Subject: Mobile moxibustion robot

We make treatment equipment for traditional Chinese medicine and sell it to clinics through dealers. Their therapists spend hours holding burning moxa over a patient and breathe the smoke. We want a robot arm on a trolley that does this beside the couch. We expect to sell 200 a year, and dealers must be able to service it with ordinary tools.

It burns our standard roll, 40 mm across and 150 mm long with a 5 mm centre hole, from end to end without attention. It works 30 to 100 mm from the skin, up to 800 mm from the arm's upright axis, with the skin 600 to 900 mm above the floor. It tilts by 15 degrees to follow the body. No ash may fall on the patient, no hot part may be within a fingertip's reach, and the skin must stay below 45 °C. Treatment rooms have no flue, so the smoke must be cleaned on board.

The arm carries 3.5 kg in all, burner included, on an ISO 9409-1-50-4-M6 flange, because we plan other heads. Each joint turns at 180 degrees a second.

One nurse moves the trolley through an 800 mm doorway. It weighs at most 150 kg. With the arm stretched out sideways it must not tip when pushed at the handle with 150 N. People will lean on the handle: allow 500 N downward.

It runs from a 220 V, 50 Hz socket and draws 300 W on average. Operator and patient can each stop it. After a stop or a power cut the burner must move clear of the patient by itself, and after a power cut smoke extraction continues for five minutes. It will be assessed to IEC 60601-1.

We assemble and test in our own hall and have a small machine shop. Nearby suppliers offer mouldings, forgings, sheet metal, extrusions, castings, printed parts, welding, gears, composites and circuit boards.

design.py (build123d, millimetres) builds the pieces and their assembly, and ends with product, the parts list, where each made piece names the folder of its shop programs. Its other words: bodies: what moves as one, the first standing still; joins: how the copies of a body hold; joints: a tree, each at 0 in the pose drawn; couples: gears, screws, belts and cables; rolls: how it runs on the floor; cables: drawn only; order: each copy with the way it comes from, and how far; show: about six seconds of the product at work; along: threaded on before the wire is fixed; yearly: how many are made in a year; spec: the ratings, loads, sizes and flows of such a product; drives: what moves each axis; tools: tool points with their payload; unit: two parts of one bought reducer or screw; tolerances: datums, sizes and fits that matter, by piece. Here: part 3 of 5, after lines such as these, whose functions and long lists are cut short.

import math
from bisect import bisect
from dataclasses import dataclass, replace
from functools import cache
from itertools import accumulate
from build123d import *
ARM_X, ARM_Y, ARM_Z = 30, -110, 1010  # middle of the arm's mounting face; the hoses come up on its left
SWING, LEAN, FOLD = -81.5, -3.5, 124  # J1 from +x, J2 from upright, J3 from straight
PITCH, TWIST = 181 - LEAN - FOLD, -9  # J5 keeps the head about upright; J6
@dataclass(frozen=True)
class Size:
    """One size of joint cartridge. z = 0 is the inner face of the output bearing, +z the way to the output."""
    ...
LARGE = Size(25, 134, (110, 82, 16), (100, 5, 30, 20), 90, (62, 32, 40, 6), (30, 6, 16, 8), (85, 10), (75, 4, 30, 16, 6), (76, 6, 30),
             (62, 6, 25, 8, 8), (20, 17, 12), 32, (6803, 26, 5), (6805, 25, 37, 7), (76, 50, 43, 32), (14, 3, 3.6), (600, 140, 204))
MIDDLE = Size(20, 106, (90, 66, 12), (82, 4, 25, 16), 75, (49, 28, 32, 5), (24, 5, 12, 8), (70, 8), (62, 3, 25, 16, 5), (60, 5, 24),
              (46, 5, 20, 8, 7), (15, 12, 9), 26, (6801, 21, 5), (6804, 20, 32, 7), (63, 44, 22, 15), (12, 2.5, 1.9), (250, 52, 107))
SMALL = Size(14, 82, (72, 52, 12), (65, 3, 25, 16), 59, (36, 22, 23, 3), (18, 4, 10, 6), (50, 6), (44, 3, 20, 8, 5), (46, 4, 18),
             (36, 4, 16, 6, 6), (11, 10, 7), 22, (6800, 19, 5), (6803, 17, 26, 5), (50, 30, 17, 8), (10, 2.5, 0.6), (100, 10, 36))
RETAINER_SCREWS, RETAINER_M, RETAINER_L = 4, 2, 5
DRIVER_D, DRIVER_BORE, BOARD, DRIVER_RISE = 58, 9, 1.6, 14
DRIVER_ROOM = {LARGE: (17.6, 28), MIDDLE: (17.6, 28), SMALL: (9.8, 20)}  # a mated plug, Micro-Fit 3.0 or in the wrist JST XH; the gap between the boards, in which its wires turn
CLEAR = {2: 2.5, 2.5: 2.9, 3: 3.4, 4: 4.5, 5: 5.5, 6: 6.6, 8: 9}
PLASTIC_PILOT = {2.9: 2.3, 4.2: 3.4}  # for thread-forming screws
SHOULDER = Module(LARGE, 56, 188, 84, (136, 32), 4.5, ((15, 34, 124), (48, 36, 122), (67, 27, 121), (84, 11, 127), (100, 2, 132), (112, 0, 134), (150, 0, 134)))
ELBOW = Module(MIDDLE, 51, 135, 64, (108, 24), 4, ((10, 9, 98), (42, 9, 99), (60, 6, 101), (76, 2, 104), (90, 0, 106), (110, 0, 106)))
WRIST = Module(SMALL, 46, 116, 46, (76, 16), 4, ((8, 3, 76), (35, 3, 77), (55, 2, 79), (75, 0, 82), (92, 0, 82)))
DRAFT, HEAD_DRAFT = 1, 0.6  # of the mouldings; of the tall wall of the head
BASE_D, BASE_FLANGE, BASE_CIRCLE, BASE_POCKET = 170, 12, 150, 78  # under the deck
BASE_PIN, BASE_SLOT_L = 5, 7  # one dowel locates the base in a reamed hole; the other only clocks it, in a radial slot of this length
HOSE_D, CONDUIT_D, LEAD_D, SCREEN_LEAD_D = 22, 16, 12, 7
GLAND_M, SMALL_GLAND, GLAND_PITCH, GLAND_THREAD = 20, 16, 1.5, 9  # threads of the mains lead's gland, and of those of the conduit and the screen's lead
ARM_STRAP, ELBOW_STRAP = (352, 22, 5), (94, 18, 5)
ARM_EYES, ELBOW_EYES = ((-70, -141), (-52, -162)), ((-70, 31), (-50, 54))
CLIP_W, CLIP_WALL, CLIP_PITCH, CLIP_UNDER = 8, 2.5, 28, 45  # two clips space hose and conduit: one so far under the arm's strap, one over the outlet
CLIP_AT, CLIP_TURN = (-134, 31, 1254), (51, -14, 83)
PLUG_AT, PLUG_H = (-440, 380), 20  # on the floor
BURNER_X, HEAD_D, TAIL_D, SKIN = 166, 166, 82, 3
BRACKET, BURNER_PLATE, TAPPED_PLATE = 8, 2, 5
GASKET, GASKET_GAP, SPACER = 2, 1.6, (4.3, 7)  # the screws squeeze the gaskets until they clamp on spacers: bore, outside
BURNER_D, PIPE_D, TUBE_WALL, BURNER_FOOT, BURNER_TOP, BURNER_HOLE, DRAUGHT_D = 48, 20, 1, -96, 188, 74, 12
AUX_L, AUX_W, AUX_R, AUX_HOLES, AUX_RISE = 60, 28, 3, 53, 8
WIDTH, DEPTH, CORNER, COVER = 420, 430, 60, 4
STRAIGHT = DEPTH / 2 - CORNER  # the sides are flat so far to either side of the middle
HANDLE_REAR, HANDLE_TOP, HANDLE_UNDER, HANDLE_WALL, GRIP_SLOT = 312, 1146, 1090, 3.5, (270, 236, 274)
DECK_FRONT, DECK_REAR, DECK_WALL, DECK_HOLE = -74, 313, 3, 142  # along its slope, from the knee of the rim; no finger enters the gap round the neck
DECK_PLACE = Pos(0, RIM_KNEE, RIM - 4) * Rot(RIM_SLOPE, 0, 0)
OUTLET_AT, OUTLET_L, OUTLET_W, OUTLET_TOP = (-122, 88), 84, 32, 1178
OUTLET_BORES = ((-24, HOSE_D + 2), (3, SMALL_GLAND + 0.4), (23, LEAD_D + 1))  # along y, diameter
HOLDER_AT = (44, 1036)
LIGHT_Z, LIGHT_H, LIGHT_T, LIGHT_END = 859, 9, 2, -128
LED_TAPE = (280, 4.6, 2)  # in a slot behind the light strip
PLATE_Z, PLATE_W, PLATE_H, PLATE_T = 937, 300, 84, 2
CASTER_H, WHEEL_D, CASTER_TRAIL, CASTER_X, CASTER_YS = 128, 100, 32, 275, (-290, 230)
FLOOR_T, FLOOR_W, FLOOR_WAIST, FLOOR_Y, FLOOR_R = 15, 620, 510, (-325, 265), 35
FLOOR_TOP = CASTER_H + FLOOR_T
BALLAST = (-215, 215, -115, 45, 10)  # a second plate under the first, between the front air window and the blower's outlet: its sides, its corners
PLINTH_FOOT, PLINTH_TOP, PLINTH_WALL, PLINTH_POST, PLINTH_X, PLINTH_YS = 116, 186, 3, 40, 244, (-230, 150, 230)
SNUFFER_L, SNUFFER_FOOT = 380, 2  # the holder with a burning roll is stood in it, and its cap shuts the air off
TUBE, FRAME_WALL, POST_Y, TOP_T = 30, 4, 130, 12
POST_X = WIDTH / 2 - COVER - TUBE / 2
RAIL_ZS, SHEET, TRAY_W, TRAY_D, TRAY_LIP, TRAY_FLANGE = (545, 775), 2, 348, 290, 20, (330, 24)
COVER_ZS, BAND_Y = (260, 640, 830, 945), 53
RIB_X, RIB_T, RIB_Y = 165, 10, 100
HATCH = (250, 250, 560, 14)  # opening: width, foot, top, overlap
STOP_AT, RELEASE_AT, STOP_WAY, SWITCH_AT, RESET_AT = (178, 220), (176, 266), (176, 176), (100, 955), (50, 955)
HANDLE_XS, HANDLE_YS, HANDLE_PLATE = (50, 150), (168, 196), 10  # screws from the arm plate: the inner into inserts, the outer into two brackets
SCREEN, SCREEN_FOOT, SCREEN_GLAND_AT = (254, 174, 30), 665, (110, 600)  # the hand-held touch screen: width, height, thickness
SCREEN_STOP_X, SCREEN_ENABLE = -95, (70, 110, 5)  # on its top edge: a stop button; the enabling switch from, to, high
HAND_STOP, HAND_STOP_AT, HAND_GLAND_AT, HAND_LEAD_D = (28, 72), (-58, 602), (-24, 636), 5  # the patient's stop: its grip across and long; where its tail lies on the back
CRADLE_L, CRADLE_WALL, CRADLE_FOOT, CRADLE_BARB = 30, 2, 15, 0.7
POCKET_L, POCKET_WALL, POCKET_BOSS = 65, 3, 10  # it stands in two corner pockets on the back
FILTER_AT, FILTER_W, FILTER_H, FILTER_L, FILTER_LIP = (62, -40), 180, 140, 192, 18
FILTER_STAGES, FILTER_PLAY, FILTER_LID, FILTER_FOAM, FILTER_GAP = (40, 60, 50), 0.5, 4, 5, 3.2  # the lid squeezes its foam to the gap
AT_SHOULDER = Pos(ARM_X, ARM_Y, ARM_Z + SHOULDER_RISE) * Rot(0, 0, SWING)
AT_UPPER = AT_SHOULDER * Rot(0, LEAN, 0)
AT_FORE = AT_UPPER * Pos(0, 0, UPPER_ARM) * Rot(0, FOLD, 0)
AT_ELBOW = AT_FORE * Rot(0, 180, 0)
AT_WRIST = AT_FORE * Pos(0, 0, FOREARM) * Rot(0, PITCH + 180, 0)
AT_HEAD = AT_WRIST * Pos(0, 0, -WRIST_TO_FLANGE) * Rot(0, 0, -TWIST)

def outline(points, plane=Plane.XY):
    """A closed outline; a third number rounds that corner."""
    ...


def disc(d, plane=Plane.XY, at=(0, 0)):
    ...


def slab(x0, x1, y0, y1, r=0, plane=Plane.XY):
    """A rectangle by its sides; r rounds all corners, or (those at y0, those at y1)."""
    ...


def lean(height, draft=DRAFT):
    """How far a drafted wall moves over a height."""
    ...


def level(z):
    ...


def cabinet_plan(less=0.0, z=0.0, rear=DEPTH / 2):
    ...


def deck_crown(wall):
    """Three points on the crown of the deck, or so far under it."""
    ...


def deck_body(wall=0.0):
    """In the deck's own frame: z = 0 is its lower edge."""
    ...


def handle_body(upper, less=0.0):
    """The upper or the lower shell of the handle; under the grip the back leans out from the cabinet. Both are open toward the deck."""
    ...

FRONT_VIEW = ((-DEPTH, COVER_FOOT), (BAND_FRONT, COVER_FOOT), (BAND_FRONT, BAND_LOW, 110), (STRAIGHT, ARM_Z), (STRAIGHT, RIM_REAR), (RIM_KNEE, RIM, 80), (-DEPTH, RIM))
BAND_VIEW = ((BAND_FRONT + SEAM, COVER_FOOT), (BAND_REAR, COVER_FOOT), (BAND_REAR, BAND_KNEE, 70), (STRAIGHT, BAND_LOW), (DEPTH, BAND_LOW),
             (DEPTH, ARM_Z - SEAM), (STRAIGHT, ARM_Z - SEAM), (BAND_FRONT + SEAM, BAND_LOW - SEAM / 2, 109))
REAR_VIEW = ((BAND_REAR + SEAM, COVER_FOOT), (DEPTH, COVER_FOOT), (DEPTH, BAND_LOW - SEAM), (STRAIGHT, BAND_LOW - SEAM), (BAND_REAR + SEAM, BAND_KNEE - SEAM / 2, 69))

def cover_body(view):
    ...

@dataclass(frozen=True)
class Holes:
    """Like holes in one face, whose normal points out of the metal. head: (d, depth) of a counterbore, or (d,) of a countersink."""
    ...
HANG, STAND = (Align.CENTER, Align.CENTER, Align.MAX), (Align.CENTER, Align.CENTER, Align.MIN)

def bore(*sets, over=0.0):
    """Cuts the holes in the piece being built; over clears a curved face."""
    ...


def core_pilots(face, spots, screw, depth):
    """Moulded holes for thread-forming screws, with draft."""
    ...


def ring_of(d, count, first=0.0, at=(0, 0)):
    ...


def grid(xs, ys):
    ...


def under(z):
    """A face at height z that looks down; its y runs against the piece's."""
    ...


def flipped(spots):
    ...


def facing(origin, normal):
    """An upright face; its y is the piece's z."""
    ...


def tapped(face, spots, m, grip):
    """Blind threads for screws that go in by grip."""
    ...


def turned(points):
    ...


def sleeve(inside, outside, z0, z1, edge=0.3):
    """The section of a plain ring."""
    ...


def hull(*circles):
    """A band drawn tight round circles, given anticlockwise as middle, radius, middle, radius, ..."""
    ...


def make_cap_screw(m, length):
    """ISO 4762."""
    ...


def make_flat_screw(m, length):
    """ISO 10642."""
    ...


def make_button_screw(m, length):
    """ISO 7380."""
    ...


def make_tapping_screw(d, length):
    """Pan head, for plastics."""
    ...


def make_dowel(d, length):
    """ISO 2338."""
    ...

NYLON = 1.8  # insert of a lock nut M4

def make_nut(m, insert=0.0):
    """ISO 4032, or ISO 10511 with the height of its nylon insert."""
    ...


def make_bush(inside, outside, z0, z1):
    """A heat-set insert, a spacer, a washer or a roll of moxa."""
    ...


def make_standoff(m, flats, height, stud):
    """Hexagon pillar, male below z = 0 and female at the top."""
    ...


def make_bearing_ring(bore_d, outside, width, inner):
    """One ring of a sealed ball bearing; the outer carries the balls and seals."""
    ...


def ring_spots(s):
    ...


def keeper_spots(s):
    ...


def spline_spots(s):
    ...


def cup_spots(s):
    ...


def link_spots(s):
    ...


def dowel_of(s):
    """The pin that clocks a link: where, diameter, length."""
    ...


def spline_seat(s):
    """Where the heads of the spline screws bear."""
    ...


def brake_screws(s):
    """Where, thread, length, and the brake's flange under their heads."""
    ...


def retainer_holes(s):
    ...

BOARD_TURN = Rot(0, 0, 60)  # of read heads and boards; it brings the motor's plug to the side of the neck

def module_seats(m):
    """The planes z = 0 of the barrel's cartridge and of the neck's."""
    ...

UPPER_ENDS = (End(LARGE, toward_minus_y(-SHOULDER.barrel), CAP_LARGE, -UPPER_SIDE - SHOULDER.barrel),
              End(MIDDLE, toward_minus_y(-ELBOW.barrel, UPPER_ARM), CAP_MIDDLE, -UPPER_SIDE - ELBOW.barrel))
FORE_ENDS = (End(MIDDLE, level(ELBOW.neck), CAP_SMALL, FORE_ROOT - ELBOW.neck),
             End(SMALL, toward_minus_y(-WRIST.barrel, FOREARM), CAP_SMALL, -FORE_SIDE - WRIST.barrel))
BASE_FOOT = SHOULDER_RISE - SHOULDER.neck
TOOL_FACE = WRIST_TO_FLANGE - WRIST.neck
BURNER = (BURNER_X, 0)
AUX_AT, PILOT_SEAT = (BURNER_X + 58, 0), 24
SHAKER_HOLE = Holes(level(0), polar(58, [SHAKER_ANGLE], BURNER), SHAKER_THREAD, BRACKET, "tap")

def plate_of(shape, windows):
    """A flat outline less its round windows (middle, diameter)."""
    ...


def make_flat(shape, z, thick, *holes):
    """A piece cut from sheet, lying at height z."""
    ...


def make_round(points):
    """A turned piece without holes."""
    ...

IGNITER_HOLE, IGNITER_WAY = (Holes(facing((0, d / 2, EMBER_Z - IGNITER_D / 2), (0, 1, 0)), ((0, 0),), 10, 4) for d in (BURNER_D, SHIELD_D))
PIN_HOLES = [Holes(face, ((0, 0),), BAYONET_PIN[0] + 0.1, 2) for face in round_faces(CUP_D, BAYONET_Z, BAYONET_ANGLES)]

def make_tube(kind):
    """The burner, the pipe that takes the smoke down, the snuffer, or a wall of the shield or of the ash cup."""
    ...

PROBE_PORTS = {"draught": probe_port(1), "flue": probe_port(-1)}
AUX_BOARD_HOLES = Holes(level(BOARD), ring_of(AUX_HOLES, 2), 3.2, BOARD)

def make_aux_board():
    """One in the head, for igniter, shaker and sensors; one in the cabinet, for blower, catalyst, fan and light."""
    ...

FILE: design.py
# ---------------------------------------------------------------- cabinet: frame and what it carries
@dataclass(frozen=True)
class Unit:
    """A bought unit, held by two screws: its floor, its places, and width, depth, height."""
    z: float
    spots: tuple
    size: tuple
    drum: bool = False
    across: bool = False  # the foot lies along x
    pitch: float = 0  # of two threads in its underside, if it has no foot

    @property
    def feet(self):
        return ring_of(self.size[0] + 12, 2) if self.across else ring_of(self.pitch or self.size[1] + 12, 2, 90)

    @property
    def holes(self):
        return Holes(under(0), self.feet, 4, 5, "tap") if self.pitch else Holes(level(FOOT), self.feet, CLEAR[4], FOOT)

    def screws(self):
        return tuple((x + u, y + v) for x, y in self.spots for u, v in self.feet)

    def places(self):
        return [Pos(x, y, self.z) for x, y in self.spots]


SHELF_ZS = tuple(z + TUBE / 2 + SHEET for z in RAIL_ZS)
TRANSFORMER = Unit(SHELF_ZS[0], ((-85, -20),), (150, 150, 75), True)
JOINT_SUPPLY = Unit(SHELF_ZS[0], ((104, 0),), (41, 250, 127), pitch=178)
AUX_SUPPLY = Unit(SHELF_ZS[0], ((148, 0),), (30, 215, 115), pitch=150)
BATTERY = Unit(SHELF_ZS[0], ((50, -25),), (60, 150, 127))
LINE_FILTER = Unit(SHELF_ZS[0], ((-5, 75),), (46, 52, 34))
COMPUTER = Unit(SHELF_ZS[1], ((-70, -35),), (180, 130, 55))
SAFETY_RELAY = Unit(SHELF_ZS[1], ((50, -50),), (45, 100, 110))
CONTACTOR = Unit(SHELF_ZS[1], ((125, -60), (125, 55)), (45, 75, 80))
BREAKER = Unit(SHELF_ZS[1], ((87, 50),), (24, 90, 100))
CATALYST = Unit(FLOOR_TOP, ((-110, 80),), (110, 110, 240), True, True)
COOLER = Unit(FLOOR_TOP, ((-110, -65),), (120, 70, 190), False, True)
SHELF_UNITS = ((TRANSFORMER, JOINT_SUPPLY, AUX_SUPPLY, LINE_FILTER, BATTERY), (COMPUTER, SAFETY_RELAY, CONTACTOR, BREAKER))
SHELF_XS, SHELF_PORTS, PORT_D, CABINET_BOARD = (-150, -50, 50, 150), ((-110, 92), (-62, 92)), 34, (30, 80)
SHELF_SCREWS = Holes(facing((0, TRAY_D / 2 + SHEET, -TUBE / 2), (0, 1, 0)), grid(SHELF_XS, (0,)), CLEAR[4], SHEET)  # driven straight in from behind
FOOT, TERMINAL, SPIGOT_L, SMOKE_Z, INLET_REACH = 2, 8, 20, SHEET + FILTER_H / 2, 70


def make_unit(u):
    w, d, h = u.size
    with BuildPart() as unit:
        x, y = (w / 2 + 12, 30) if u.across else (min(w / 2, 30), d / 2 + 12)
        if not u.pitch:
            extrude(slab(-x, x, -y, y, 3), FOOT)
        extrude(disc(w) if u.drum else slab(-w / 2, w / 2, -d / 2, d / 2, 2), h)
        fillet(unit.edges().group_by(Axis.Z)[-1], 12 if u.drum else 1)
        front = facing((0, -d / 2 - SPIGOT_L, SMOKE_Z), (0, -1, 0))
        if u is CATALYST:
            extrude(disc(16, level(h)), SPIGOT_L)
            extrude(disc(16, front), -d / 2)
            bore(Holes(level(h + SPIGOT_L), ((0, 0),), 13, h + SPIGOT_L - SMOKE_Z + 8), Holes(front, ((0, 0),), 13, d / 2 + SPIGOT_L))
        elif u is COOLER:
            extrude(disc(16, front), -d - 2 * SPIGOT_L)
            bore(Holes(front, ((0, 0),), 13, d + 2 * SPIGOT_L))
            with BuildSketch(level(h)):
                with GridLocations(10, 0, 11, 1):
                    Rectangle(5, d - 10)
            extrude(amount=SMOKE_Z + 20 - h, mode=Mode.SUBTRACT)
        else:
            with Locations((0, 0, h)):
                Box(min(w - 6, 40), 14, TERMINAL, align=STAND)  # shrouded terminals
        bore(u.holes)
    return unit.part


CASE_SCREWS = grid((FILTER_AT[0] - 78, FILTER_AT[0] + 78), (FILTER_AT[1] - 88, FILTER_AT[1] + 88))
CASTER_SPOTS, PLINTH_SPOTS = grid((-CASTER_X, CASTER_X), CASTER_YS), grid((-PLINTH_X, PLINTH_X), PLINTH_YS)
FLOOR_HOLES = [Holes(level(FLOOR_TOP), CASTER_SPOTS, 12, FLOOR_T, "tap"), tapped(level(FLOOR_TOP), PLINTH_SPOTS, 5, 8),
               tapped(level(FLOOR_TOP), CATALYST.screws() + COOLER.screws() + CASE_SCREWS, 4, 6)]


BLOWER_OUT, BLOWER_OUT_D = 36, 36  # its outlet: from its flange, diameter


def floor_outline():
    """Its weight keeps the trolley upright. Cooling air comes in by the two windows; the cleaned smoke leaves by the hole."""
    wide, waist, (front, rear) = FLOOR_W / 2, FLOOR_WAIST / 2, FLOOR_Y
    right = [(wide, front, FLOOR_R), (wide, front + 70, 30), (waist, front + 100, 30), (waist, rear - 100, 30), (wide, rear - 70, 30), (wide, rear, FLOOR_R)]
    with BuildSketch() as flat:
        add(outline(right + [(-x, y, r) for x, y, r in right[::-1]]))
        with Locations((0, -175), (-20, 200)):
            SlotOverall(200, 36, mode=Mode.SUBTRACT)
    return plate_of(flat.sketch, [((FILTER_AT[0], FILTER_AT[1] + FILTER_RUN / 2 + TAPPED_PLATE + BLOWER_OUT), BLOWER_OUT_D + 4)])


ARM_AT = (ARM_X, ARM_Y)
RIB_SPOTS, (INSERT_SPOTS, BRACE_SPOTS) = grid((-RIB_X, RIB_X), (-70, 70)), (grid((-x, x), HANDLE_YS) for x in HANDLE_XS)
HANDLE_SPOTS = INSERT_SPOTS + BRACE_SPOTS
EARTH_SPOTS, EARTH_REACH, LUG_T, SERRATED_T = ((5, 25), (-95, 20)), 15, 0.8, 0.5  # on the bulkhead and under the arm plate, both on bare metal
OUTLET_SPOTS = grid((OUTLET_AT[0] - OUTLET_W / 2 - 10, OUTLET_AT[0] + OUTLET_W / 2 + 10), (OUTLET_AT[1],))
TOP_HOLES = [Holes(level(ARM_Z), ring_of(BASE_CIRCLE, 4, 45, ARM_AT), 8, TOP_T, "tap"), Holes(level(ARM_Z), ring_of(BASE_CIRCLE, 2, 0, ARM_AT), BASE_PIN, TOP_T, "ream"),
             Holes(level(ARM_Z), RIB_SPOTS + OUTLET_SPOTS, CLEAR[4], TOP_T), Holes(level(ARM_Z), HANDLE_SPOTS, CLEAR[5], TOP_T),
             Holes(level(ARM_Z), EARTH_SPOTS[1:], 4, TOP_T, "tap")]


def top_outline():
    half = POST_X + TUBE / 2
    with BuildSketch() as flat:
        add(outline([(-120, -198, 20), (120, -198, 20), (half, -POST_Y - TUBE / 2 - 7, 10), (half, DEPTH / 2 - 7, CORNER - 4), (-half, DEPTH / 2 - 7, CORNER - 4), (-half, -POST_Y - TUBE / 2 - 7, 10)]))
        add(slab(-75, 140, 15, 150, 20), mode=Mode.SUBTRACT)
        with Locations(OUTLET_AT):
            SlotOverall(OUTLET_L - 6, OUTLET_W - 6, rotation=90, mode=Mode.SUBTRACT)
    return plate_of(flat.sketch, [(ARM_AT, BASE_POCKET + 2), (STOP_WAY, 20)])


# Length, and the threads in the wall that faces +x; each tube lies along its own z
MEMBERS = {"post": (ARM_Z - TOP_T - FLOOR_TOP, [z - FLOOR_TOP for z in COVER_ZS]),
           "cross rail": (2 * POST_X - TUBE, [POST_X - TUBE / 2 + x for x in SHELF_XS]),
           "side rail": (2 * POST_Y - TUBE, [POST_Y - TUBE / 2 + y for y in (-BAND_Y, BAND_Y)])}
TUBE_R = 5


def member_holes(kind):
    return Holes(facing((TUBE / 2, 0, 0), (1, 0, 0)), grid((0,), MEMBERS[kind][1]), 4, FRAME_WALL + 0.5, "tap")


def make_member(kind):
    with BuildPart() as member:
        with BuildSketch():
            RectangleRounded(TUBE, TUBE, TUBE_R)
            RectangleRounded(TUBE - 2 * FRAME_WALL, TUBE - 2 * FRAME_WALL, TUBE_R - FRAME_WALL, mode=Mode.SUBTRACT)
        extrude(amount=MEMBERS[kind][0])
        bore(member_holes(kind))
    return member.part


def unit_spots(k, footed):
    """The screws of a shelf's units: those that go down through a foot into a nut, or those that go up into a supply."""
    return sum((u.screws() for u in SHELF_UNITS[k] if bool(u.pitch) != footed), ())


GLAND_AT = (-20, 70)  # grips the mains lead
PILLAR_SPOTS = ring_of(AUX_HOLES, 2, 0, CABINET_BOARD)


def shelf_windows(k):
    own = [(GLAND_AT, GLAND_M + 0.4), *((at, CLEAR[3]) for at in PILLAR_SPOTS)] if k else [(EARTH_SPOTS[0], CLEAR[4])]
    return [*((at, PORT_D) for at in SHELF_PORTS), *((at, CLEAR[4]) for at in unit_spots(k, True) + unit_spots(k, False)), *own]


def make_earth_lug():
    """A crimped ring terminal; the wire leaves along -y."""
    with BuildPart() as lug:
        extrude(hull((0, 0), 4, (0, -8), 2), LUG_T)
        extrude(disc(4, facing((0, -7, 2), (0, -1, 0))), EARTH_REACH - 7)
        bore(Holes(level(LUG_T), ((0, 0),), 4.3, LUG_T))
    return lug.part


def make_shelf(k):
    """0: the bulkhead over the smoke bay, with the supplies; 1: the tray of the controls."""
    half, t, rear, (wide, deep) = TRAY_W / 2, SHEET, TRAY_D / 2, TRAY_FLANGE
    lips = [(-half, TRAY_LIP), (-half, 0, 2 * t), (half, 0, 2 * t), (half, TRAY_LIP), (half - t, TRAY_LIP), (half - t, t, t), (t - half, t, t), (t - half, TRAY_LIP)]
    with BuildPart() as shelf:
        extrude(outline(lips, Plane.XZ.offset(rear)), TRAY_D - 3 * t, dir=(0, 1, 0))
        extrude(outline([(rear - 3 * t, 0), (rear, 0, t), (rear, -deep), (rear + t, -deep), (rear + t, t, 2 * t), (rear - 3 * t, t)], Plane.YZ), wide / 2, both=True)
        bore(SHELF_SCREWS, *(Holes(level(t), (at,), d, t) for at, d in shelf_windows(k)))
    return shelf.part


GROMMET_SECTION = [(PORT_D / 2 - 4, SHEET + 2, 1), (PORT_D / 2 + 1.5, SHEET + 2, 0.5), (PORT_D / 2 + 1.5, SHEET), (PORT_D / 2, SHEET), (PORT_D / 2, 0), (PORT_D / 2 + 0.7, 0), (PORT_D / 2 - 0.5, -2), (PORT_D / 2 - 4, -2, 1)]
GLAND_TOP = 26


def make_gland(m, d):
    """Grips a lead of d."""
    r = m / 2
    return make_round([(d / 2, GLAND_TOP), (r + 1.5, GLAND_TOP, 3), (r + 1.5, 10), (r, 10), (r, 6), (r + 3, 6, 1), (r + 3, 0), (r, 0), (r, -GLAND_THREAD, 0.8), (d / 2, -GLAND_THREAD)])


def make_gland_nut(m):
    return make_round(sleeve(m, m + 6, -5, 0, 0.5))


FILTER_TOP, FILTER_HALF, FILTER_RUN = SHEET + FILTER_H, FILTER_W / 2 + SHEET + FILTER_LIP, sum(FILTER_STAGES) + 4 * FILTER_PLAY
LID_SPOTS = grid((8 - FILTER_HALF, FILTER_HALF - 8), (-60, 60))
LID_HOLES, CASE_FEET = Holes(level(FILTER_TOP), LID_SPOTS, CLEAR[4], SHEET), tuple((x - FILTER_AT[0], y - FILTER_AT[1]) for x, y in CASE_SCREWS)
END_SPOTS, END_PORT = grid((-60, 60), (-60, 60)), 40
END_THREADS = Holes(level(TAPPED_PLATE), END_SPOTS, 4, TAPPED_PLATE, "tap")


def make_filter_case():
    """A hat section; two end plates are welded in."""
    w, t, top = FILTER_W / 2, SHEET, FILTER_TOP
    right = [(w + t, 0, 2 * t), (w + t, top - t, t), (FILTER_HALF, top - t, 0), (FILTER_HALF, top, 0), (w, top, 2 * t), (w, t, t)]
    with BuildPart() as case:
        extrude(outline(right + [(-x, z, r) for x, z, r in right[::-1]], Plane.XZ), FILTER_L / 2, both=True)
        bore(LID_HOLES, Holes(level(t), CASE_FEET, CLEAR[4], t))
    return case.part


def filter_end_outline():
    return plate_of(slab(-FILTER_W / 2, FILTER_W / 2, -FILTER_H / 2, FILTER_H / 2, (SHEET, 0)), [((0, 0), END_PORT)])


def filter_lid_outline(hole=CLEAR[4]):
    return plate_of(slab(-FILTER_HALF, FILTER_HALF, -FILTER_RUN / 2 - 8, FILTER_RUN / 2 + 8, 4), [(at, hole) for at in LID_SPOTS])


def make_filter(thick):
    """A framed cartridge."""
    with BuildPart() as cartridge:
        extrude(slab(0.2 - FILTER_W / 2, FILTER_W / 2 - 0.2, -FILTER_H / 2, FILTER_H / 2, (3, 0)), thick)
        for face in (level(thick), under(0)):
            extrude(slab(10 - FILTER_W / 2, FILTER_W / 2 - 10, 10 - FILTER_H / 2, FILTER_H / 2 - 10, 3, face), -8, mode=Mode.SUBTRACT)
        with BuildSketch():
            with GridLocations(16, 0, 9, 1):
                Rectangle(4, FILTER_H - 30)
        extrude(amount=thick, mode=Mode.SUBTRACT)
    return cartridge.part


END_FLANGE, INLET_D, INLET_WALL, INLET_BEND, INLET_END = 4, 16, 1.5, 32, 68


def end_flange_outline(port):
    return plate_of(slab(-68, 68, -68, 68, 8), [((0, 0), port), *((at, CLEAR[4]) for at in END_SPOTS)])


def make_blower():
    """It blows down through the floor."""
    outlet = Plane((0, 0, BLOWER_OUT), z_dir=(0, -1, 0))
    with BuildPart() as blower:
        extrude(end_flange_outline(END_PORT), END_FLANGE)
        extrude(disc(130), 58)
        extrude(disc(BLOWER_OUT_D, outlet), 95)
        bore(Holes(under(0), ((0, 0),), END_PORT, 48), Holes(outlet.offset(95), ((0, 0),), BLOWER_OUT_D - 6, 95))
    return blower.part


def make_inlet_pipe():
    """Takes the hose from the cooler."""
    with BuildPart() as pipe:
        with BuildLine(Plane.XZ) as path:
            FilletPolyline((0, 0), (0, INLET_REACH), (-INLET_END, INLET_REACH), radius=INLET_BEND)
        sweep(plate_of(disc(INLET_D), [((0, 0), INLET_D - 2 * INLET_WALL)]), path.line)
    return pipe.part


AXLE = Plane((0, CASTER_TRAIL, WHEEL_D / 2), x_dir=(0, 1, 0), z_dir=(1, 0, 0))


def make_caster_fork():
    with BuildPart() as fork:
        extrude(outline([(-26, 110), (-26, 100), (CASTER_TRAIL - 10, 36, 14), (CASTER_TRAIL + 16, 40, 12), (34, 110)], Plane.YZ), 19, both=True)
        extrude(slab(-16, 16, -60, 100), 105, mode=Mode.SUBTRACT)
        extrude(disc(10, AXLE), 19, both=True)
        revolve(turned([(0, 108), (25, 108), (25, CASTER_H, 3), (6, CASTER_H), (6, CASTER_H + 14, 1), (0, CASTER_H + 14)]), Axis.Z)
        extrude(slab(-14, 14, 30, 88, 4, level(106)), 3)  # brake pedal
    return fork.part


def make_caster_wheel():
    with BuildPart() as wheel:
        revolve(outline([(5.03, 15.9), (12, 15.9), (14, 8), (36, 8), (38, 14), (WHEEL_D / 2, 14, 5), (WHEEL_D / 2, -14, 5), (38, -14), (36, -8), (14, -8), (12, -15.9), (5.03, -15.9)], Plane.XZ), Axis.Z)
    return wheel.part


# ---------------------------------------------------------------- cabinet: covers
def side_holes(y, zs):
    """Like countersunk holes in the left and the right side."""
    return [Holes(facing((way * WIDTH / 2, 0, 0), (way, 0, 0)), grid((way * y,), zs), CLEAR[4], COVER, head=(8.96,)) for way in (-1, 1)]


def frame_spots(opening):
    width, foot, top, lap = opening
    return grid((-width / 2 - lap / 2, width / 2 + lap / 2), (foot + 10, top - 10))


FRONT_FACE, BACK = (facing((0, way * DEPTH / 2, 0), (0, way, 0)) for way in (-1, 1))
FRONT_SCREWS, REAR_SCREWS = side_holes(-POST_Y, COVER_ZS[:2] + COVER_ZS[3:]), side_holes(POST_Y, COVER_ZS[:3])
BAND_SCREWS = side_holes(BAND_Y, RAIL_ZS) + side_holes(POST_Y, COVER_ZS[3:])
HOLDER_HOLE = Holes(facing((-WIDTH / 2, 0, 0), (-1, 0, 0)), ((-HOLDER_AT[0], HOLDER_AT[1]),), CLEAR[4], COVER)
BACK_PILOTS = Holes(BACK, frame_spots(HATCH), PLASTIC_PILOT[4.2], COVER)
POCKET_SPOTS = ((POCKET_L - POCKET_BOSS / 2, -POCKET_BOSS / 2), (-POCKET_BOSS / 2, POCKET_L - POCKET_BOSS / 2))
POCKET_PLACES = [Pos(way * (SCREEN[0] / 2 + 1), SCREEN_FOOT) * Rot(0, 0, turn) for way, turn in ((-1, 0), (1, 90))]
POCKET_HOLES = Holes(BACK, tuple(tuple((at * Pos(*p)).position)[:2] for at in POCKET_PLACES for p in POCKET_SPOTS), CLEAR[4], COVER)
CRADLE_AT, CRADLE_SPOTS = (HAND_STOP_AT[0] - HAND_STOP[1] / 2, HAND_STOP_AT[1]), ring_of(CRADLE_L / 2, 2)
CRADLE_HOLES = Holes(BACK, ring_of(CRADLE_L / 2, 2, 0, CRADLE_AT), CLEAR[4], COVER)
BUTTON_M, SWITCH_DEEP = 16, 40
SWITCH_CUT, BLOCK = (34, 45), (13, 24, 10)  # a block is glued behind each screw of the hatch
FAN, FAN_T, FAN_PITCH, FAN_SPOTS = 80, 25, 71.5, grid((-105, -20), (950,))  # they draw the warm air out at the top of the back
FAN_CORNERS = grid((-FAN_PITCH / 2, FAN_PITCH / 2), (-FAN_PITCH / 2, FAN_PITCH / 2))
FAN_HOLES = Holes(BACK, tuple((x + u, z + v) for x, z in FAN_SPOTS for u, v in FAN_CORNERS), CLEAR[4], COVER)


def light_slot():
    w, h = LED_TAPE[0] / 2 + 4, LED_TAPE[1] / 2 + 0.2
    return slab(-w, w, LIGHT_Z - h, LIGHT_Z + h)


def make_front_cover():
    with BuildPart() as cover:
        add(cover_body(FRONT_VIEW))
        extrude(FRONT_FACE * light_slot(), -COVER, mode=Mode.SUBTRACT)
        bore(*FRONT_SCREWS, HOLDER_HOLE)
    return cover.part


def make_light_strip():
    """Takes in the front and its two corners."""
    foot = LIGHT_Z - LIGHT_H / 2
    with BuildPart() as strip:
        extrude(cabinet_plan(-LIGHT_T, foot), LIGHT_H)
        extrude(cabinet_plan(0, foot), LIGHT_H, mode=Mode.SUBTRACT)
        extrude(slab(-WIDTH, WIDTH, -DEPTH, LIGHT_END, plane=level(foot)), LIGHT_H, mode=Mode.INTERSECT)
    return strip.part


def band_openings():
    """For the main switch and the reset button, and a grille of slots too narrow for a finger over each fan."""
    with BuildSketch() as flat:
        add(disc(BUTTON_M + 0.3, at=RESET_AT))
        with Locations(SWITCH_AT):
            Rectangle(*SWITCH_CUT)
        for x, z in FAN_SPOTS:
            for v in range(-32, 33, 8):
                with Locations((x, z + v)):
                    SlotOverall(2 * math.sqrt((FAN / 2 - 2) ** 2 - v * v), 4.5)
    return flat.sketch


def make_fan():
    with BuildPart() as fan:
        extrude(plate_of(slab(-FAN / 2, FAN / 2, -FAN / 2, FAN / 2, 4), [((0, 0), FAN - 3), *((at, CLEAR[4]) for at in FAN_CORNERS)]), -FAN_T)
        extrude(disc(34, level(-2)), 2 - FAN_T)
        with BuildSketch(level(-FAN_T)):
            Rectangle(FAN - 2, 4)
            Rectangle(4, FAN - 2)
        extrude(amount=3)
    return fan.part


def block_outline():
    return slab(-BLOCK[0] / 2, BLOCK[0] / 2, -BLOCK[1] / 2, BLOCK[1] / 2, 1)


BLOCK_PILOT = Holes(level(BLOCK[2]), ((0, 0),), PLASTIC_PILOT[4.2], BLOCK[2])


def rear_openings():
    """For the hatch, and for the glands of the screen's lead and the hand stop's."""
    width, foot, top, _ = HATCH
    return [slab(-width / 2, width / 2, foot, top, 6), *(disc(SMALL_GLAND + 0.4, at=at) for at in (SCREEN_GLAND_AT, HAND_GLAND_AT))]


def make_dark_band():
    with BuildPart() as band:
        add(cover_body(BAND_VIEW))
        extrude(BACK * band_openings(), -COVER, mode=Mode.SUBTRACT)
        bore(*BAND_SCREWS, FAN_HOLES)
    return band.part


def make_rear_cover():
    with BuildPart() as cover:
        add(cover_body(REAR_VIEW))
        for opening in rear_openings():
            extrude(BACK * opening, -COVER, mode=Mode.SUBTRACT)
        bore(*REAR_SCREWS, BACK_PILOTS, POCKET_HOLES, CRADLE_HOLES)
    return cover.part


def frame_outline(opening):
    width, foot, top, lap = opening
    return plate_of(slab(-width / 2 - lap, width / 2 + lap, foot - lap, top + lap, 8), [(at, CLEAR[4]) for at in frame_spots(opening)])


def hatch_outline():
    """It comes off for changing the filters; air passes its slots."""
    with BuildSketch() as flat:
        add(frame_outline(HATCH))
        with Locations((0, (HATCH[1] + HATCH[2]) / 2)), GridLocations(110, 20, 2, 11):
            SlotOverall(90, 6, mode=Mode.SUBTRACT)
    return flat.sketch


def make_screen():
    """The operator takes it out and stands at the couch with it."""
    width, high, thick = SCREEN
    with BuildPart() as screen:
        extrude(slab(-width / 2, width / 2, 0, high, 12), thick)
        fillet(screen.edges().filter_by(Axis.Z, reverse=True), 3)
        extrude(slab(18 - width / 2, width / 2 - 18, 18, high - 18, 2, level(thick)), -1, mode=Mode.SUBTRACT)
        extrude(slab(*SCREEN_ENABLE[:2], 8, thick - 8, 4, Plane.XZ.offset(-high)), -SCREEN_ENABLE[2])
    return screen.part


SCREEN_STOP_SECTION = [(0, 22), (14, 22, 3), (14, 12), (7, 9), (7, 4), (11, 4, 1), (11, 0), (0, 0)]
HAND_STOP_SECTION = [(0, HAND_STOP[1] + 18), (16, HAND_STOP[1] + 18, 4), (16, HAND_STOP[1] + 7), (8, HAND_STOP[1] + 4), (8, HAND_STOP[1]), (HAND_STOP[0] / 2, HAND_STOP[1], 1),
                     (HAND_STOP[0] / 2, 14), (5, 0), (0, 0)]
CRADLE_RISE = CRADLE_FOOT + HAND_STOP[0] / 2


def make_cradle():
    """The patient's stop clicks in between its two horns."""
    r, across = HAND_STOP[0] / 2, Plane.YZ.offset(-CRADLE_L / 2)
    lip = CRADLE_RISE + math.sqrt(r * r - (r - CRADLE_BARB) ** 2)
    with BuildSketch(across) as side:
        add(disc(2 * (r + CRADLE_WALL), at=(0, CRADLE_RISE)))
        add(slab(-6, 6, 0, CRADLE_RISE))
        add(disc(2 * r, at=(0, CRADLE_RISE)), mode=Mode.SUBTRACT)
        add(outline([(CRADLE_BARB - r, lip), (r - CRADLE_BARB, lip), (r + 2, lip + 4), (r + 2, lip + 2 * r), (-r - 2, lip + 2 * r), (-r - 2, lip + 4)]), mode=Mode.SUBTRACT)
    with BuildPart() as cradle:
        extrude(side.sketch, CRADLE_L)
        bore(Holes(under(0), CRADLE_SPOTS, PLASTIC_PILOT[4.2], CRADLE_FOOT - 2))
    return cradle.part


def make_screen_pocket():
    """Takes a lower corner of the touch screen; the other is the same piece, turned."""
    deep, w, end = SCREEN[2] + 1, POCKET_WALL, POCKET_L
    with BuildPart() as pocket:
        extrude(outline([(-w, -w, 4), (end, -w), (end, 0), (0, end), (-w, end)]), deep + w)
        extrude(slab(0, end, 0, end), deep, mode=Mode.SUBTRACT)
        for x, y in POCKET_SPOTS:
            extrude(slab(x - POCKET_BOSS / 2, x + POCKET_BOSS / 2, y - POCKET_BOSS / 2, y + POCKET_BOSS / 2, 2), 16)
        bore(Holes(under(0), flipped(POCKET_SPOTS), PLASTIC_PILOT[4.2], 14))
    return pocket.part


def make_main_switch():
    w, h = SWITCH_CUT[0] / 2 - 0.1, SWITCH_CUT[1] / 2 - 0.1
    with BuildPart() as switch:
        extrude(slab(-w - 2, w + 2, -h - 2, h + 2, 1.5), 2)
        extrude(outline([(-w + 3, 2), (w - 3, 2), (w - 3, 7), (0, 3.5), (-w + 3, 3)], Plane.XZ), h - 3, both=True)
        extrude(slab(-w, w, -h, h), -SWITCH_DEEP)
        for way in (-1, 1):
            extrude(outline([(way * w, -COVER), (way * (w + 0.6), -COVER), (way * w, -COVER - 6)], Plane.XZ), 4, both=True)
    return switch.part


def make_mains_plug():
    """Three flat pins to GB 1002; the lead leaves at y = 0."""
    with BuildPart() as plug:
        extrude(outline([(-8, 0), (8, 0), (9, 18), (17, 34, 6), (17, 48, 1), (-17, 48, 1), (-17, 34, 6), (-9, 18)]), PLUG_H)
        for x, z, turn, length in ((0, 15.5, 0, 21), (-6.8, 5.5, 30, 18), (6.8, 5.5, -30, 18)):
            extrude(facing((x, 48, z), (0, 1, 0)) * (Rot(0, 0, turn) * slab(-0.75, 0.75, -3.2, 3.2)), length)
    return plug.part


STOP_SECTION = [(0, 30), (20, 30, 5), (20, 18), (9, 15), (9, 8), (15, 8, 1), (15, 0), (11, 0), (11, -14), (10, -14), (10, -42, 1), (0, -42)]
STOP_NUT_SECTION = sleeve(22, 29, -7, 0, 0.5)
BUTTON_SECTION = [(0, 3), (6, 3, 0.5), (6, 2), (9.5, 2, 0.5), (9.5, 0), (BUTTON_M / 2, 0), (BUTTON_M / 2, -12), (7, -12), (7, -30, 1), (0, -30)]

def name_plate_outline():
    return slab(-PLATE_W / 2, PLATE_W / 2, -PLATE_H / 2, PLATE_H / 2, 2)


HOLDER_REACH = 22


def make_cord_holder():
    """Stands out from the side along z; the mains lead hangs through its eye."""
    with BuildPart() as holder:
        revolve(turned([(0, 0), (19, 0), (19, 5, 2), (0, 5)]), Axis.Z)
        extrude(Plane.XZ * hull((0, 8.5), 7.5, (0, HOLDER_REACH), LEAD_D / 2 + 3.5), 7, both=True)
        extrude(slab(-7, 7, -7, 7, 2), 10)
        bore(Holes(Plane.XZ.offset(7), ((0, HOLDER_REACH),), LEAD_D + 1, 14), Holes(under(0), ((0, 0),), PLASTIC_PILOT[4.2], 15))
    return holder.part


DECK_LEVEL = DECK_PLACE.inverse() * Pos(0, 0, ARM_Z)  # the top of the frame, seen from the deck


def outlet_outline(more=0.0):
    return hull(*[v for way in (-1, 1) for v in ((OUTLET_AT[0], OUTLET_AT[1] + way * (OUTLET_L - OUTLET_W) / 2), OUTLET_W / 2 + more)])


def make_deck():
    with BuildPart() as deck:
        add(deck_body())
        add(deck_body(DECK_WALL), mode=Mode.SUBTRACT)
        for opening in (disc(DECK_HOLE, at=ARM_AT), outlet_outline(1.5)):
            extrude(DECK_LEVEL * opening, 200, dir=Plane(DECK_LEVEL).z_dir, mode=Mode.SUBTRACT)
    return deck.part


def rib_outline():
    """Seen from the side; its top is glued to the inside of the deck."""
    crown = [tuple((DECK_PLACE * Pos(0, v, h)).position)[1:] for v, h in deck_crown(DECK_WALL)]
    with BuildSketch() as flat:
        with BuildLine():
            ThreePointArc(*crown)
            Polyline(crown[2], (crown[2][0], ARM_Z), (crown[0][0], ARM_Z), crown[0])
        make_face()
        add(slab(-RIB_Y, RIB_Y, ARM_Z, HANDLE_TOP + 20), mode=Mode.INTERSECT)
        add(slab(-50, 50, ARM_Z + 25, ARM_Z + 80, 15), mode=Mode.SUBTRACT)
    return flat.sketch


RIB_PILOTS = Holes(Plane((0, ARM_Z, RIB_T / 2), x_dir=(1, 0, 0), z_dir=(0, -1, 0)), grid([y for _, y in RIB_SPOTS[:2]], (0,)), PLASTIC_PILOT[4.2], 16, blind=True)


def outlet_sections(wall=0.0):
    return [Pos(0, 0, z) * outlet_outline(lean(OUTLET_TOP - z) - wall) for z in (ARM_Z, OUTLET_TOP - wall)]


def make_outlet():
    """Brings the smoke hose, the conduit and the mains lead up through the deck."""
    with BuildPart() as outlet:
        loft(outlet_sections(), ruled=True)
        fillet(outlet.edges().group_by(Axis.Z)[-1], 1.5)
        extrude(Pos(0, 0, ARM_Z) * hull(OUTLET_SPOTS[0], 1.3, OUTLET_SPOTS[1], 1.3), 14, dir=(0, 0, 1), taper=DRAFT)
        for at in OUTLET_SPOTS:
            extrude(disc(8.6, level(ARM_Z), at), 16, taper=DRAFT)
        loft(outlet_sections(SKIN), ruled=True, mode=Mode.SUBTRACT)
        bore(*(Holes(level(OUTLET_TOP), ((OUTLET_AT[0], OUTLET_AT[1] + y),), d, SKIN) for y, d in OUTLET_BORES))
        core_pilots(under(ARM_Z), flipped(OUTLET_SPOTS), 4.2, 16)
    return outlet.part


INSERT = (5, 8)  # thread, length


def make_handle(upper):
    with BuildPart() as handle:
        add(handle_body(upper))
        add(handle_body(upper, HANDLE_WALL), mode=Mode.SUBTRACT)
        if upper:
            bore(Holes(level(HANDLE_TOP), (STOP_AT,), 22.4, HANDLE_WALL), Holes(level(HANDLE_TOP), (RELEASE_AT,), BUTTON_M + 0.3, HANDLE_WALL))
        else:
            for at in INSERT_SPOTS:
                extrude(disc(11.5, level(ARM_Z), at), INSERT[1], taper=DRAFT)
            bore(Holes(level(ARM_Z + INSERT[1]), INSERT_SPOTS, INSERT[0] + 1, INSERT[1]), Holes(level(ARM_Z + HANDLE_WALL), (STOP_WAY,), 20, HANDLE_WALL))
            for x in (-HANDLE_XS[1], HANDLE_XS[1]):
                extrude(slab(x - HANDLE_PLATE / 2 - 0.5, x + HANDLE_PLATE / 2 + 0.5, STRAIGHT - 5, BRACE_HEEL + 1, 0.5, level(ARM_Z)), HANDLE_WALL, taper=-DRAFT, mode=Mode.SUBTRACT)
    return handle.part


BRACE_TOE, BRACE_HEEL = HANDLE_YS[0] - 9, HANDLE_YS[1] + 10
BRACE_THREADS = tapped(Plane((0, ARM_Z, HANDLE_PLATE / 2), x_dir=(1, 0, 0), z_dir=(0, -1, 0)), grid(HANDLE_YS, (0,)), 5, 13)


def brace_outline():
    """Seen from the side. It stands on the arm plate and reaches out beside the grip, whose load it takes off the shells."""
    top, rear = HANDLE_TOP - HANDLE_WALL, HANDLE_REAR - 8
    with BuildSketch() as flat:
        add(outline([(BRACE_TOE, ARM_Z), (BRACE_HEEL, ARM_Z), (BRACE_HEEL, ARM_Z + 6), (rear, HANDLE_UNDER + 4, 10), (rear, top, 6), (BRACE_HEEL, top, 10), (BRACE_TOE, HANDLE_UNDER, 10)]))
        add(outline([(BRACE_TOE + 22, ARM_Z + 36, 8), (BRACE_HEEL + 2, ARM_Z + 36, 8), (rear - 20, HANDLE_UNDER + 14, 8), (rear - 20, top - 20, 8), (BRACE_HEEL + 8, top - 20, 8),
                     (BRACE_TOE + 22, HANDLE_UNDER - 6, 8)]), mode=Mode.SUBTRACT)
    return flat.sketch


PLINTH_HOLES = Holes(level(PLINTH_TOP), PLINTH_SPOTS, CLEAR[5], PLINTH_WALL)


@cache
def plinth_body(wall=0.0):
    with BuildPart() as body:
        loft([slab(-FLOOR_W / 2 - more + wall, FLOOR_W / 2 + more - wall, FLOOR_Y[0] - more + wall, FLOOR_Y[1] + more - wall, FLOOR_R + more - wall, level(z))
              for z, more in ((PLINTH_FOOT, 14), (PLINTH_TOP - wall, 3 + wall * 0.15))], ruled=True)
        fillet(body.edges().group_by(Axis.Z)[-1], 18 - wall)
    return body.part


SNUFFER_AT, SNUFFER_PITCH = (PLINTH_X, (PLINTH_YS[1] + PLINTH_YS[2]) / 2), PLINTH_YS[2] - PLINTH_YS[1]


def snuffer_foot_outline():
    """Under two screws of the plinth."""
    ends = ring_of(SNUFFER_PITCH, 2, 90)
    return plate_of(slab(-BURNER_D / 2 - 4, BURNER_D / 2 + 4, -SNUFFER_PITCH / 2 - 10, SNUFFER_PITCH / 2 + 10, 12), [(at, CLEAR[5]) for at in ends])


def plinth_opening():
    return cabinet_plan(COVER - 1)


def make_plinth():
    with BuildPart() as plinth:
        add(plinth_body())
        add(plinth_body(PLINTH_WALL), mode=Mode.SUBTRACT)
        extrude(plinth_opening(), PLINTH_TOP, mode=Mode.SUBTRACT)
        bore(PLINTH_HOLES)
    return plinth.part


# ---------------------------------------------------------------- where the copies stand
@dataclass(frozen=True)
class Joint:
    """A cartridge in its housing: the frames of its fixed parts and of its output, and the bodies that carry them."""
    name: str
    size: Size
    held: Location
    out: Location
    housing: str
    link: str
    carried: bool  # the housing moves, the link is nearer the floor
    travel: float
    posed: float


def seated(frame, plane):
    return frame * plane.location


AT_BASE = Pos(ARM_X, ARM_Y, ARM_Z + BASE_FOOT) * Rot(180, 0, 0)
AT_HUB = AT_HEAD * Pos(0, 0, TOOL_FACE) * Rot(180, 0, 0)
MODULES = (("Shoulder", SHOULDER, AT_SHOULDER), ("Elbow", ELBOW, AT_ELBOW), ("Wrist", WRIST, AT_WRIST))
SEATS = [[seated(frame, seat) for seat in module_seats(m)] for _, m, frame in MODULES]
J1, J2, J3, J4, J5, J6 = JOINTS = (
    Joint("J1", LARGE, SEATS[0][1], AT_BASE, "shoulder", "cabinet", True, 360, SWING + 90),
    Joint("J2", LARGE, SEATS[0][0], seated(AT_UPPER, UPPER_ENDS[0].seat), "shoulder", "upper arm", False, 135, LEAN),
    Joint("J3", MIDDLE, SEATS[1][0], seated(AT_UPPER, UPPER_ENDS[1].seat), "elbow", "upper arm", True, 153, FOLD),
    Joint("J4", MIDDLE, SEATS[1][1], seated(AT_FORE, FORE_ENDS[0].seat), "elbow", "forearm", False, 360, 0),
    Joint("J5", SMALL, SEATS[2][0], seated(AT_FORE, FORE_ENDS[1].seat), "wrist", "forearm", True, 180, PITCH),
    Joint("J6", SMALL, SEATS[2][1], AT_HUB, "wrist", "head", False, 360, TWIST))
BARRELS = (J2, J3, J5)  # the driver boards stand behind these
FLIP = Rot(180, 0, 0)


def each(piece, places):
    return [place * piece for place in places]


def on(frame, holes, down=0.0):
    return [frame * place for place in holes.places(down)]


def beneath(places):
    return [place * FLIP for place in places]


def spots_on(frame, face, spots):
    return [frame * face.location * Pos(x, y) for x, y in spots]


def held(s, face=Plane.XY, spots=((0, 0),)):
    """Places on the fixed side of both joints of a size."""
    return [p for j in JOINTS if j.size is s for p in spots_on(j.held, face, spots)]


def out(s, face=Plane.XY, spots=((0, 0),)):
    return [p for j in JOINTS if j.size is s for p in spots_on(j.out, face, spots)]


def main_bearings(s, inner):
    return each(make_bearing_ring(*s.main[1:], inner), held(s, level(s.bearing)))


def small_bearings(s, inner):
    places = [j.out * Pos(0, 0, s.mouth + k * s.small[2]) for j in JOINTS if j.size is s for k in (1, 0)]
    return each(make_bearing_ring(s.shaft[1], *s.small[1:], inner), places)


def screws_of(s, kind):
    """The socket screws of both cartridges of a size."""
    spots, m, length, flange = brake_screws(s)
    size, places = {"ring": (s.ring_screws[1:3], held(s, level(s.ring[2]), ring_spots(s))),
                    "keeper": (s.ring_screws[1::2], held(s, level(s.ring[2]), keeper_spots(s))),
                    "spline": (s.spline_screws[1:3], held(s, level(spline_seat(s)), spline_spots(s))),
                    "brake": ((m, length), held(s, under(s.rear - flange), spots)),
                    "cup": (s.cup_screws[1:3], out(s, under(-s.cup[3]), cup_spots(s))),
                    "link": (s.link_screws[1:3], out(s, level(s.web), link_spots(s)))}[kind]
    return each(make_cap_screw(*size), places)


def retainer_screws(s):
    holes = retainer_holes(s)
    return each(make_flat_screw(RETAINER_M, RETAINER_L), held(s, holes.face, holes.spots))


def dowels_of(s):
    spot, d, length = dowel_of(s)
    return each(make_dowel(d, length), out(s, level(s.ring[2] - d + 1), spot))


def behind(joints, depth, spots=((0, 0),)):
    """Places so far behind the brakes, looking away from the output."""
    return [p for j in joints for z in depth for p in spots_on(j.held * BOARD_TURN, under(j.size.back - z), spots)]


CAPS = [(AT_UPPER, end) for end in UPPER_ENDS] + [(AT_FORE, end) for end in FORE_ENDS]
CAP_PLACES = [seated(frame, end.cap_face) for frame, end in CAPS]
STRAP_PLACES = {True: AT_UPPER * Pos(0, 0, ARM_STRAP[0]), False: AT_FORE * Pos(0, 0, ELBOW_STRAP[0])}
CLIP_PLACES = {"cabinet": Pos(*CLIP_AT) * Rot(*CLIP_TURN),
               "upper arm": STRAP_PLACES[True] * Plane((*ARM_EYES[0], -CLIP_UNDER), x_dir=Vector(ARM_EYES[1]) - Vector(ARM_EYES[0]), z_dir=(0, 0, 1)).location}
DRIVER_FOOT, DRIVER_PILLAR, WRIST_PILLAR = ((2.5, 4.5, high, 4.5) for high in (DRIVER_RISE, DRIVER_ROOM[LARGE][1], DRIVER_ROOM[SMALL][1]))
AUX_PILLAR, PLINTH_PILLAR = (3, 5.5, AUX_RISE, 5), (5, 8, PLINTH_POST, 8)
AUX_SEATS = (AT_HEAD * Pos(*AUX_AT, -BRACKET) * FLIP * Rot(0, 0, 90), Pos(*CABINET_BOARD, SHELF_ZS[1]))
AT_CASE = Pos(*FILTER_AT, FLOOR_TOP)
AT_ENDS = [AT_CASE * seated(Pos(0, 0, SMOKE_Z), facing((0, way * FILTER_RUN / 2, 0), (0, way, 0))) for way in (-1, 1)]
AT_FILTERS = [AT_ENDS[1] * Pos(0, 0, sum(FILTER_STAGES[:k]) + (k + 1) * FILTER_PLAY - FILTER_RUN) for k in range(3)]
AT_SHELVES = [Pos(0, 0, z - SHEET) for z in SHELF_ZS]
AT_EARTHS = [Pos(*EARTH_SPOTS[0], SHELF_ZS[0]), Pos(*EARTH_SPOTS[1], ARM_Z - TOP_T) * FLIP]
AT_CASTERS = [Pos(x, y) for x, y in CASTER_SPOTS]
AT_HOLDER = HOLDER_HOLE.places()[0]
AT_BURNER = AT_HEAD * Pos(*BURNER)
AT_IGNITER = AT_BURNER * IGNITER_HOLE.places()[0]
AT_SHAKER, AT_PROBES = on(AT_HEAD, SHAKER_HOLE, BRACKET)[0] * FLIP, {name: on(AT_HEAD, port)[0] for name, port in PROBE_PORTS.items()}
AT_CUP_PINS = [p for h in PIN_HOLES for p in on(AT_BURNER, h)]
AT_FRONT = FRONT_FACE.location
AT_STOP, AT_RELEASE, AT_SNUFFER = Pos(*STOP_AT, HANDLE_TOP), Pos(*RELEASE_AT, HANDLE_TOP), Pos(*SNUFFER_AT, PLINTH_TOP)
AT_CONDUIT, AT_SCREEN_GLAND = Pos(OUTLET_AT[0], OUTLET_AT[1] + OUTLET_BORES[1][0], OUTLET_TOP), BACK.location * Pos(*SCREEN_GLAND_AT)
AT_RESET, AT_HAND_GLAND, AT_HAND_STOP = (BACK.location * at for at in (Pos(*RESET_AT), Pos(*HAND_GLAND_AT), Pos(*HAND_STOP_AT, CRADLE_RISE) * Rot(0, -90, 0)))
POSTS = [Pos(way * POST_X, y, FLOOR_TOP) * Rot(0, 0, 90 - 90 * way) for way in (-1, 1) for y in (-POST_Y, POST_Y)]
CROSS_RAILS = [Pos(POST_X - TUBE / 2, y, z) * Rot(0, -90, 0) * Rot(0, 0, 90) for z in RAIL_ZS for y in (-POST_Y, POST_Y)]  # front and rear ones are alike
SIDE_RAILS = [Pos(0, 0, z) * Rot(0, 0, turn) * Pos(POST_X, POST_Y - TUBE / 2) * Rot(90, 0, 0) for z in RAIL_ZS for turn in (180, 0)]
HERE = Location()

if __name__ == "__main__":
    assembly = Compound(children=[
        # Frame
        HERE * make_flat(floor_outline(), CASTER_H, FLOOR_T, *FLOOR_HOLES),  # Floor plate-1
        HERE * make_flat(slab(*BALLAST), CASTER_H - FLOOR_T, FLOOR_T),  # Ballast plate-1
        *each(make_member("post"), POSTS),  # Post
        *each(make_member("cross rail"), CROSS_RAILS),  # Cross rail
        *each(make_member("side rail"), SIDE_RAILS),  # Side rail
        HERE * make_flat(top_outline(), ARM_Z - TOP_T, TOP_T, *TOP_HOLES),  # Arm plate-1
        *each(make_caster_fork(), AT_CASTERS),  # Caster fork
        *each(make_caster_wheel(), [seated(at, AXLE) for at in AT_CASTERS]),  # Caster wheel
        # Smoke treatment
        *each(make_unit(CATALYST), CATALYST.places()),  # Catalyst
        *each(make_unit(COOLER), COOLER.places()),  # Cooler
        AT_CASE * make_filter_case(),  # Filter case-1
        *each(make_flat(filter_end_outline(), 0, TAPPED_PLATE, END_THREADS), AT_ENDS),  # Filter end
        AT_FILTERS[0] * make_filter(FILTER_STAGES[0]),  # Coarse filter-1
        AT_FILTERS[1] * make_filter(FILTER_STAGES[1]),  # Carbon filter-1
        AT_FILTERS[2] * make_filter(FILTER_STAGES[2]),  # Fine filter-1
        AT_CASE * Pos(0, 0, FILTER_TOP + (FILTER_GAP - FILTER_FOAM) / 2) * make_flat(filter_lid_outline(SPACER[1] + 0.2), 0, FILTER_FOAM),  # Filter gasket-1
        *each(make_bush(*SPACER, 0, FILTER_GAP), on(AT_CASE, LID_HOLES)),  # Filter lid spacer
        AT_CASE * make_flat(filter_lid_outline(), FILTER_TOP + FILTER_GAP, FILTER_LID),  # Filter lid-1
        *each(make_cap_screw(4, 14), on(AT_CASE, LID_HOLES, -FILTER_GAP - FILTER_LID)),  # Filter lid screw
        *each(make_nut(4), beneath(on(AT_CASE, LID_HOLES, SHEET))),  # Filter lid nut
        AT_ENDS[0] * Pos(0, 0, TAPPED_PLATE) * make_flat(end_flange_outline(INLET_D + 0.2), 0, END_FLANGE),  # Inlet flange-1
        AT_ENDS[0] * Pos(0, 0, TAPPED_PLATE) * make_inlet_pipe(),  # Inlet pipe-1
        AT_ENDS[1] * Pos(0, 0, TAPPED_PLATE) * make_blower(),  # Blower-1
        *each(make_button_screw(4, 8), [p for at in AT_ENDS for p in spots_on(at, level(TAPPED_PLATE + END_FLANGE), END_SPOTS)]),  # Fitting screw
        *each(make_button_screw(4, 8), on(HERE, FLOOR_HOLES[2], -FOOT)),  # Floor screw
        # Electrics
        AT_SHELVES[0] * make_shelf(0),  # Bulkhead-1
        AT_SHELVES[1] * make_shelf(1),  # Control tray-1
        *each(make_unit(TRANSFORMER), TRANSFORMER.places()),  # Transformer
        *each(make_unit(JOINT_SUPPLY), JOINT_SUPPLY.places()),  # Joint supply
        *each(make_unit(AUX_SUPPLY), AUX_SUPPLY.places()),  # Auxiliary supply
        *each(make_unit(LINE_FILTER), LINE_FILTER.places()),  # Line filter
        *each(make_unit(BATTERY), BATTERY.places()),  # Battery
        *each(make_unit(BREAKER), BREAKER.places()),  # Breaker
        *each(make_unit(COMPUTER), COMPUTER.places()),  # Computer
        *each(make_unit(SAFETY_RELAY), SAFETY_RELAY.places()),  # Safety relay
        *each(make_unit(CONTACTOR), CONTACTOR.places()),  # Contactor
        *each(make_button_screw(4, 10), [p for k in (0, 1) for p in spots_on(AT_SHELVES[k], level(SHEET + FOOT), unit_spots(k, True))]),  # Unit screw
        *each(make_nut(4, NYLON), beneath([p for k in (0, 1) for p in spots_on(AT_SHELVES[k], Plane.XY, unit_spots(k, True))])),  # Unit nut
        *each(make_button_screw(4, 6), beneath(spots_on(AT_SHELVES[0], Plane.XY, unit_spots(0, False)))),  # Supply screw
        *each(make_bush(4.3, 8, 0, SERRATED_T), AT_EARTHS),  # Earth washer
        *each(make_earth_lug(), [at * Pos(0, 0, SERRATED_T) for at in AT_EARTHS]),  # Earth lug
        *each(make_button_screw(4, 10), [at * Pos(0, 0, SERRATED_T + LUG_T) for at in AT_EARTHS]),  # Earth screw
        AT_EARTHS[0] * Pos(0, 0, -SHEET) * FLIP * make_nut(4, NYLON),  # Earth nut-1
        *each(make_nut(3), beneath(spots_on(AT_SHELVES[1], Plane.XY, PILLAR_SPOTS))),  # Pillar nut
        *each(make_button_screw(4, 8), [p for at in AT_SHELVES for p in on(at, SHELF_SCREWS)]),  # Shelf screw
        *each(make_round(GROMMET_SECTION), [p for at in AT_SHELVES for p in spots_on(at, Plane.XY, SHELF_PORTS)]),  # Grommet
        AT_SHELVES[1] * Pos(*GLAND_AT, SHEET) * make_gland(GLAND_M, LEAD_D),  # Cord gland-1
        AT_SHELVES[1] * Pos(*GLAND_AT) * make_gland_nut(GLAND_M),  # Cord gland nut-1
        *each(make_standoff(*AUX_PILLAR), [p for at in AUX_SEATS for p in spots_on(at, Plane.XY, AUX_BOARD_HOLES.spots)]),  # Board pillar
        *each(make_aux_board(), [at * Pos(0, 0, AUX_RISE) for at in AUX_SEATS]),  # Auxiliary board
        *each(make_cap_screw(3, 6), [p for at in AUX_SEATS for p in on(at * Pos(0, 0, AUX_RISE), AUX_BOARD_HOLES)]),  # Board screw
        Pos(*PLUG_AT) * make_mains_plug(),  # Mains plug-1
        # Covers
        *each(make_standoff(*PLINTH_PILLAR), FLOOR_HOLES[1].places()),  # Plinth pillar
        HERE * make_plinth(),  # Plinth-1
        AT_SNUFFER * make_flat(snuffer_foot_outline(), 0, SNUFFER_FOOT),  # Snuffer foot-1

        AT_SNUFFER * Pos(0, 0, SNUFFER_FOOT) * make_tube("snuffer"),  # Snuffer-1
        *each(make_button_screw(5, 12), PLINTH_HOLES.places()[:4] + PLINTH_HOLES.places(-SNUFFER_FOOT)[4:]),  # Plinth screw
        HERE * make_front_cover(),  # Front cover-1
        HERE * make_light_strip(),  # Light strip-1
        AT_FRONT * Pos(0, LIGHT_Z) * make_flat(slab(-LED_TAPE[0] / 2, LED_TAPE[0] / 2, -LED_TAPE[1] / 2, LED_TAPE[1] / 2), -LED_TAPE[2], LED_TAPE[2]),  # LED tape-1
        AT_FRONT * Pos(0, PLATE_Z) * make_flat(name_plate_outline(), 0, PLATE_T),  # Name plate-1
        AT_HOLDER * make_cord_holder(),  # Cord holder-1
        AT_HOLDER * under(-COVER).location * make_tapping_screw(4.2, 16),  # Holder screw-1
        HERE * make_dark_band(),  # Dark band-1
        HERE * make_rear_cover(),  # Rear cover-1
        *each(make_flat_screw(4, 10), [p for h in FRONT_SCREWS + REAR_SCREWS for p in h.places()]),  # Cover screw
        *each(make_flat_screw(4, 10), [p for h in BAND_SCREWS for p in h.places()]),  # Band screw
        BACK.location * make_flat(hatch_outline(), 0, COVER),  # Service hatch-1
        BACK.location * Pos(0, SCREEN_FOOT) * make_screen(),  # Touch screen-1
        BACK.location * Pos(SCREEN_STOP_X, SCREEN_FOOT + SCREEN[1], SCREEN[2] / 2) * Rot(-90, 0, 0) * make_round(SCREEN_STOP_SECTION),  # Screen stop button-1
        AT_HAND_STOP * make_round(HAND_STOP_SECTION),  # Hand stop-1
        BACK.location * Pos(*CRADLE_AT) * make_cradle(),  # Hand stop cradle-1
        *each(make_tapping_screw(4.2, 16), beneath(CRADLE_HOLES.places(COVER))),  # Cradle screw
        AT_HAND_GLAND * make_gland(SMALL_GLAND, HAND_LEAD_D),  # Hand stop gland-1
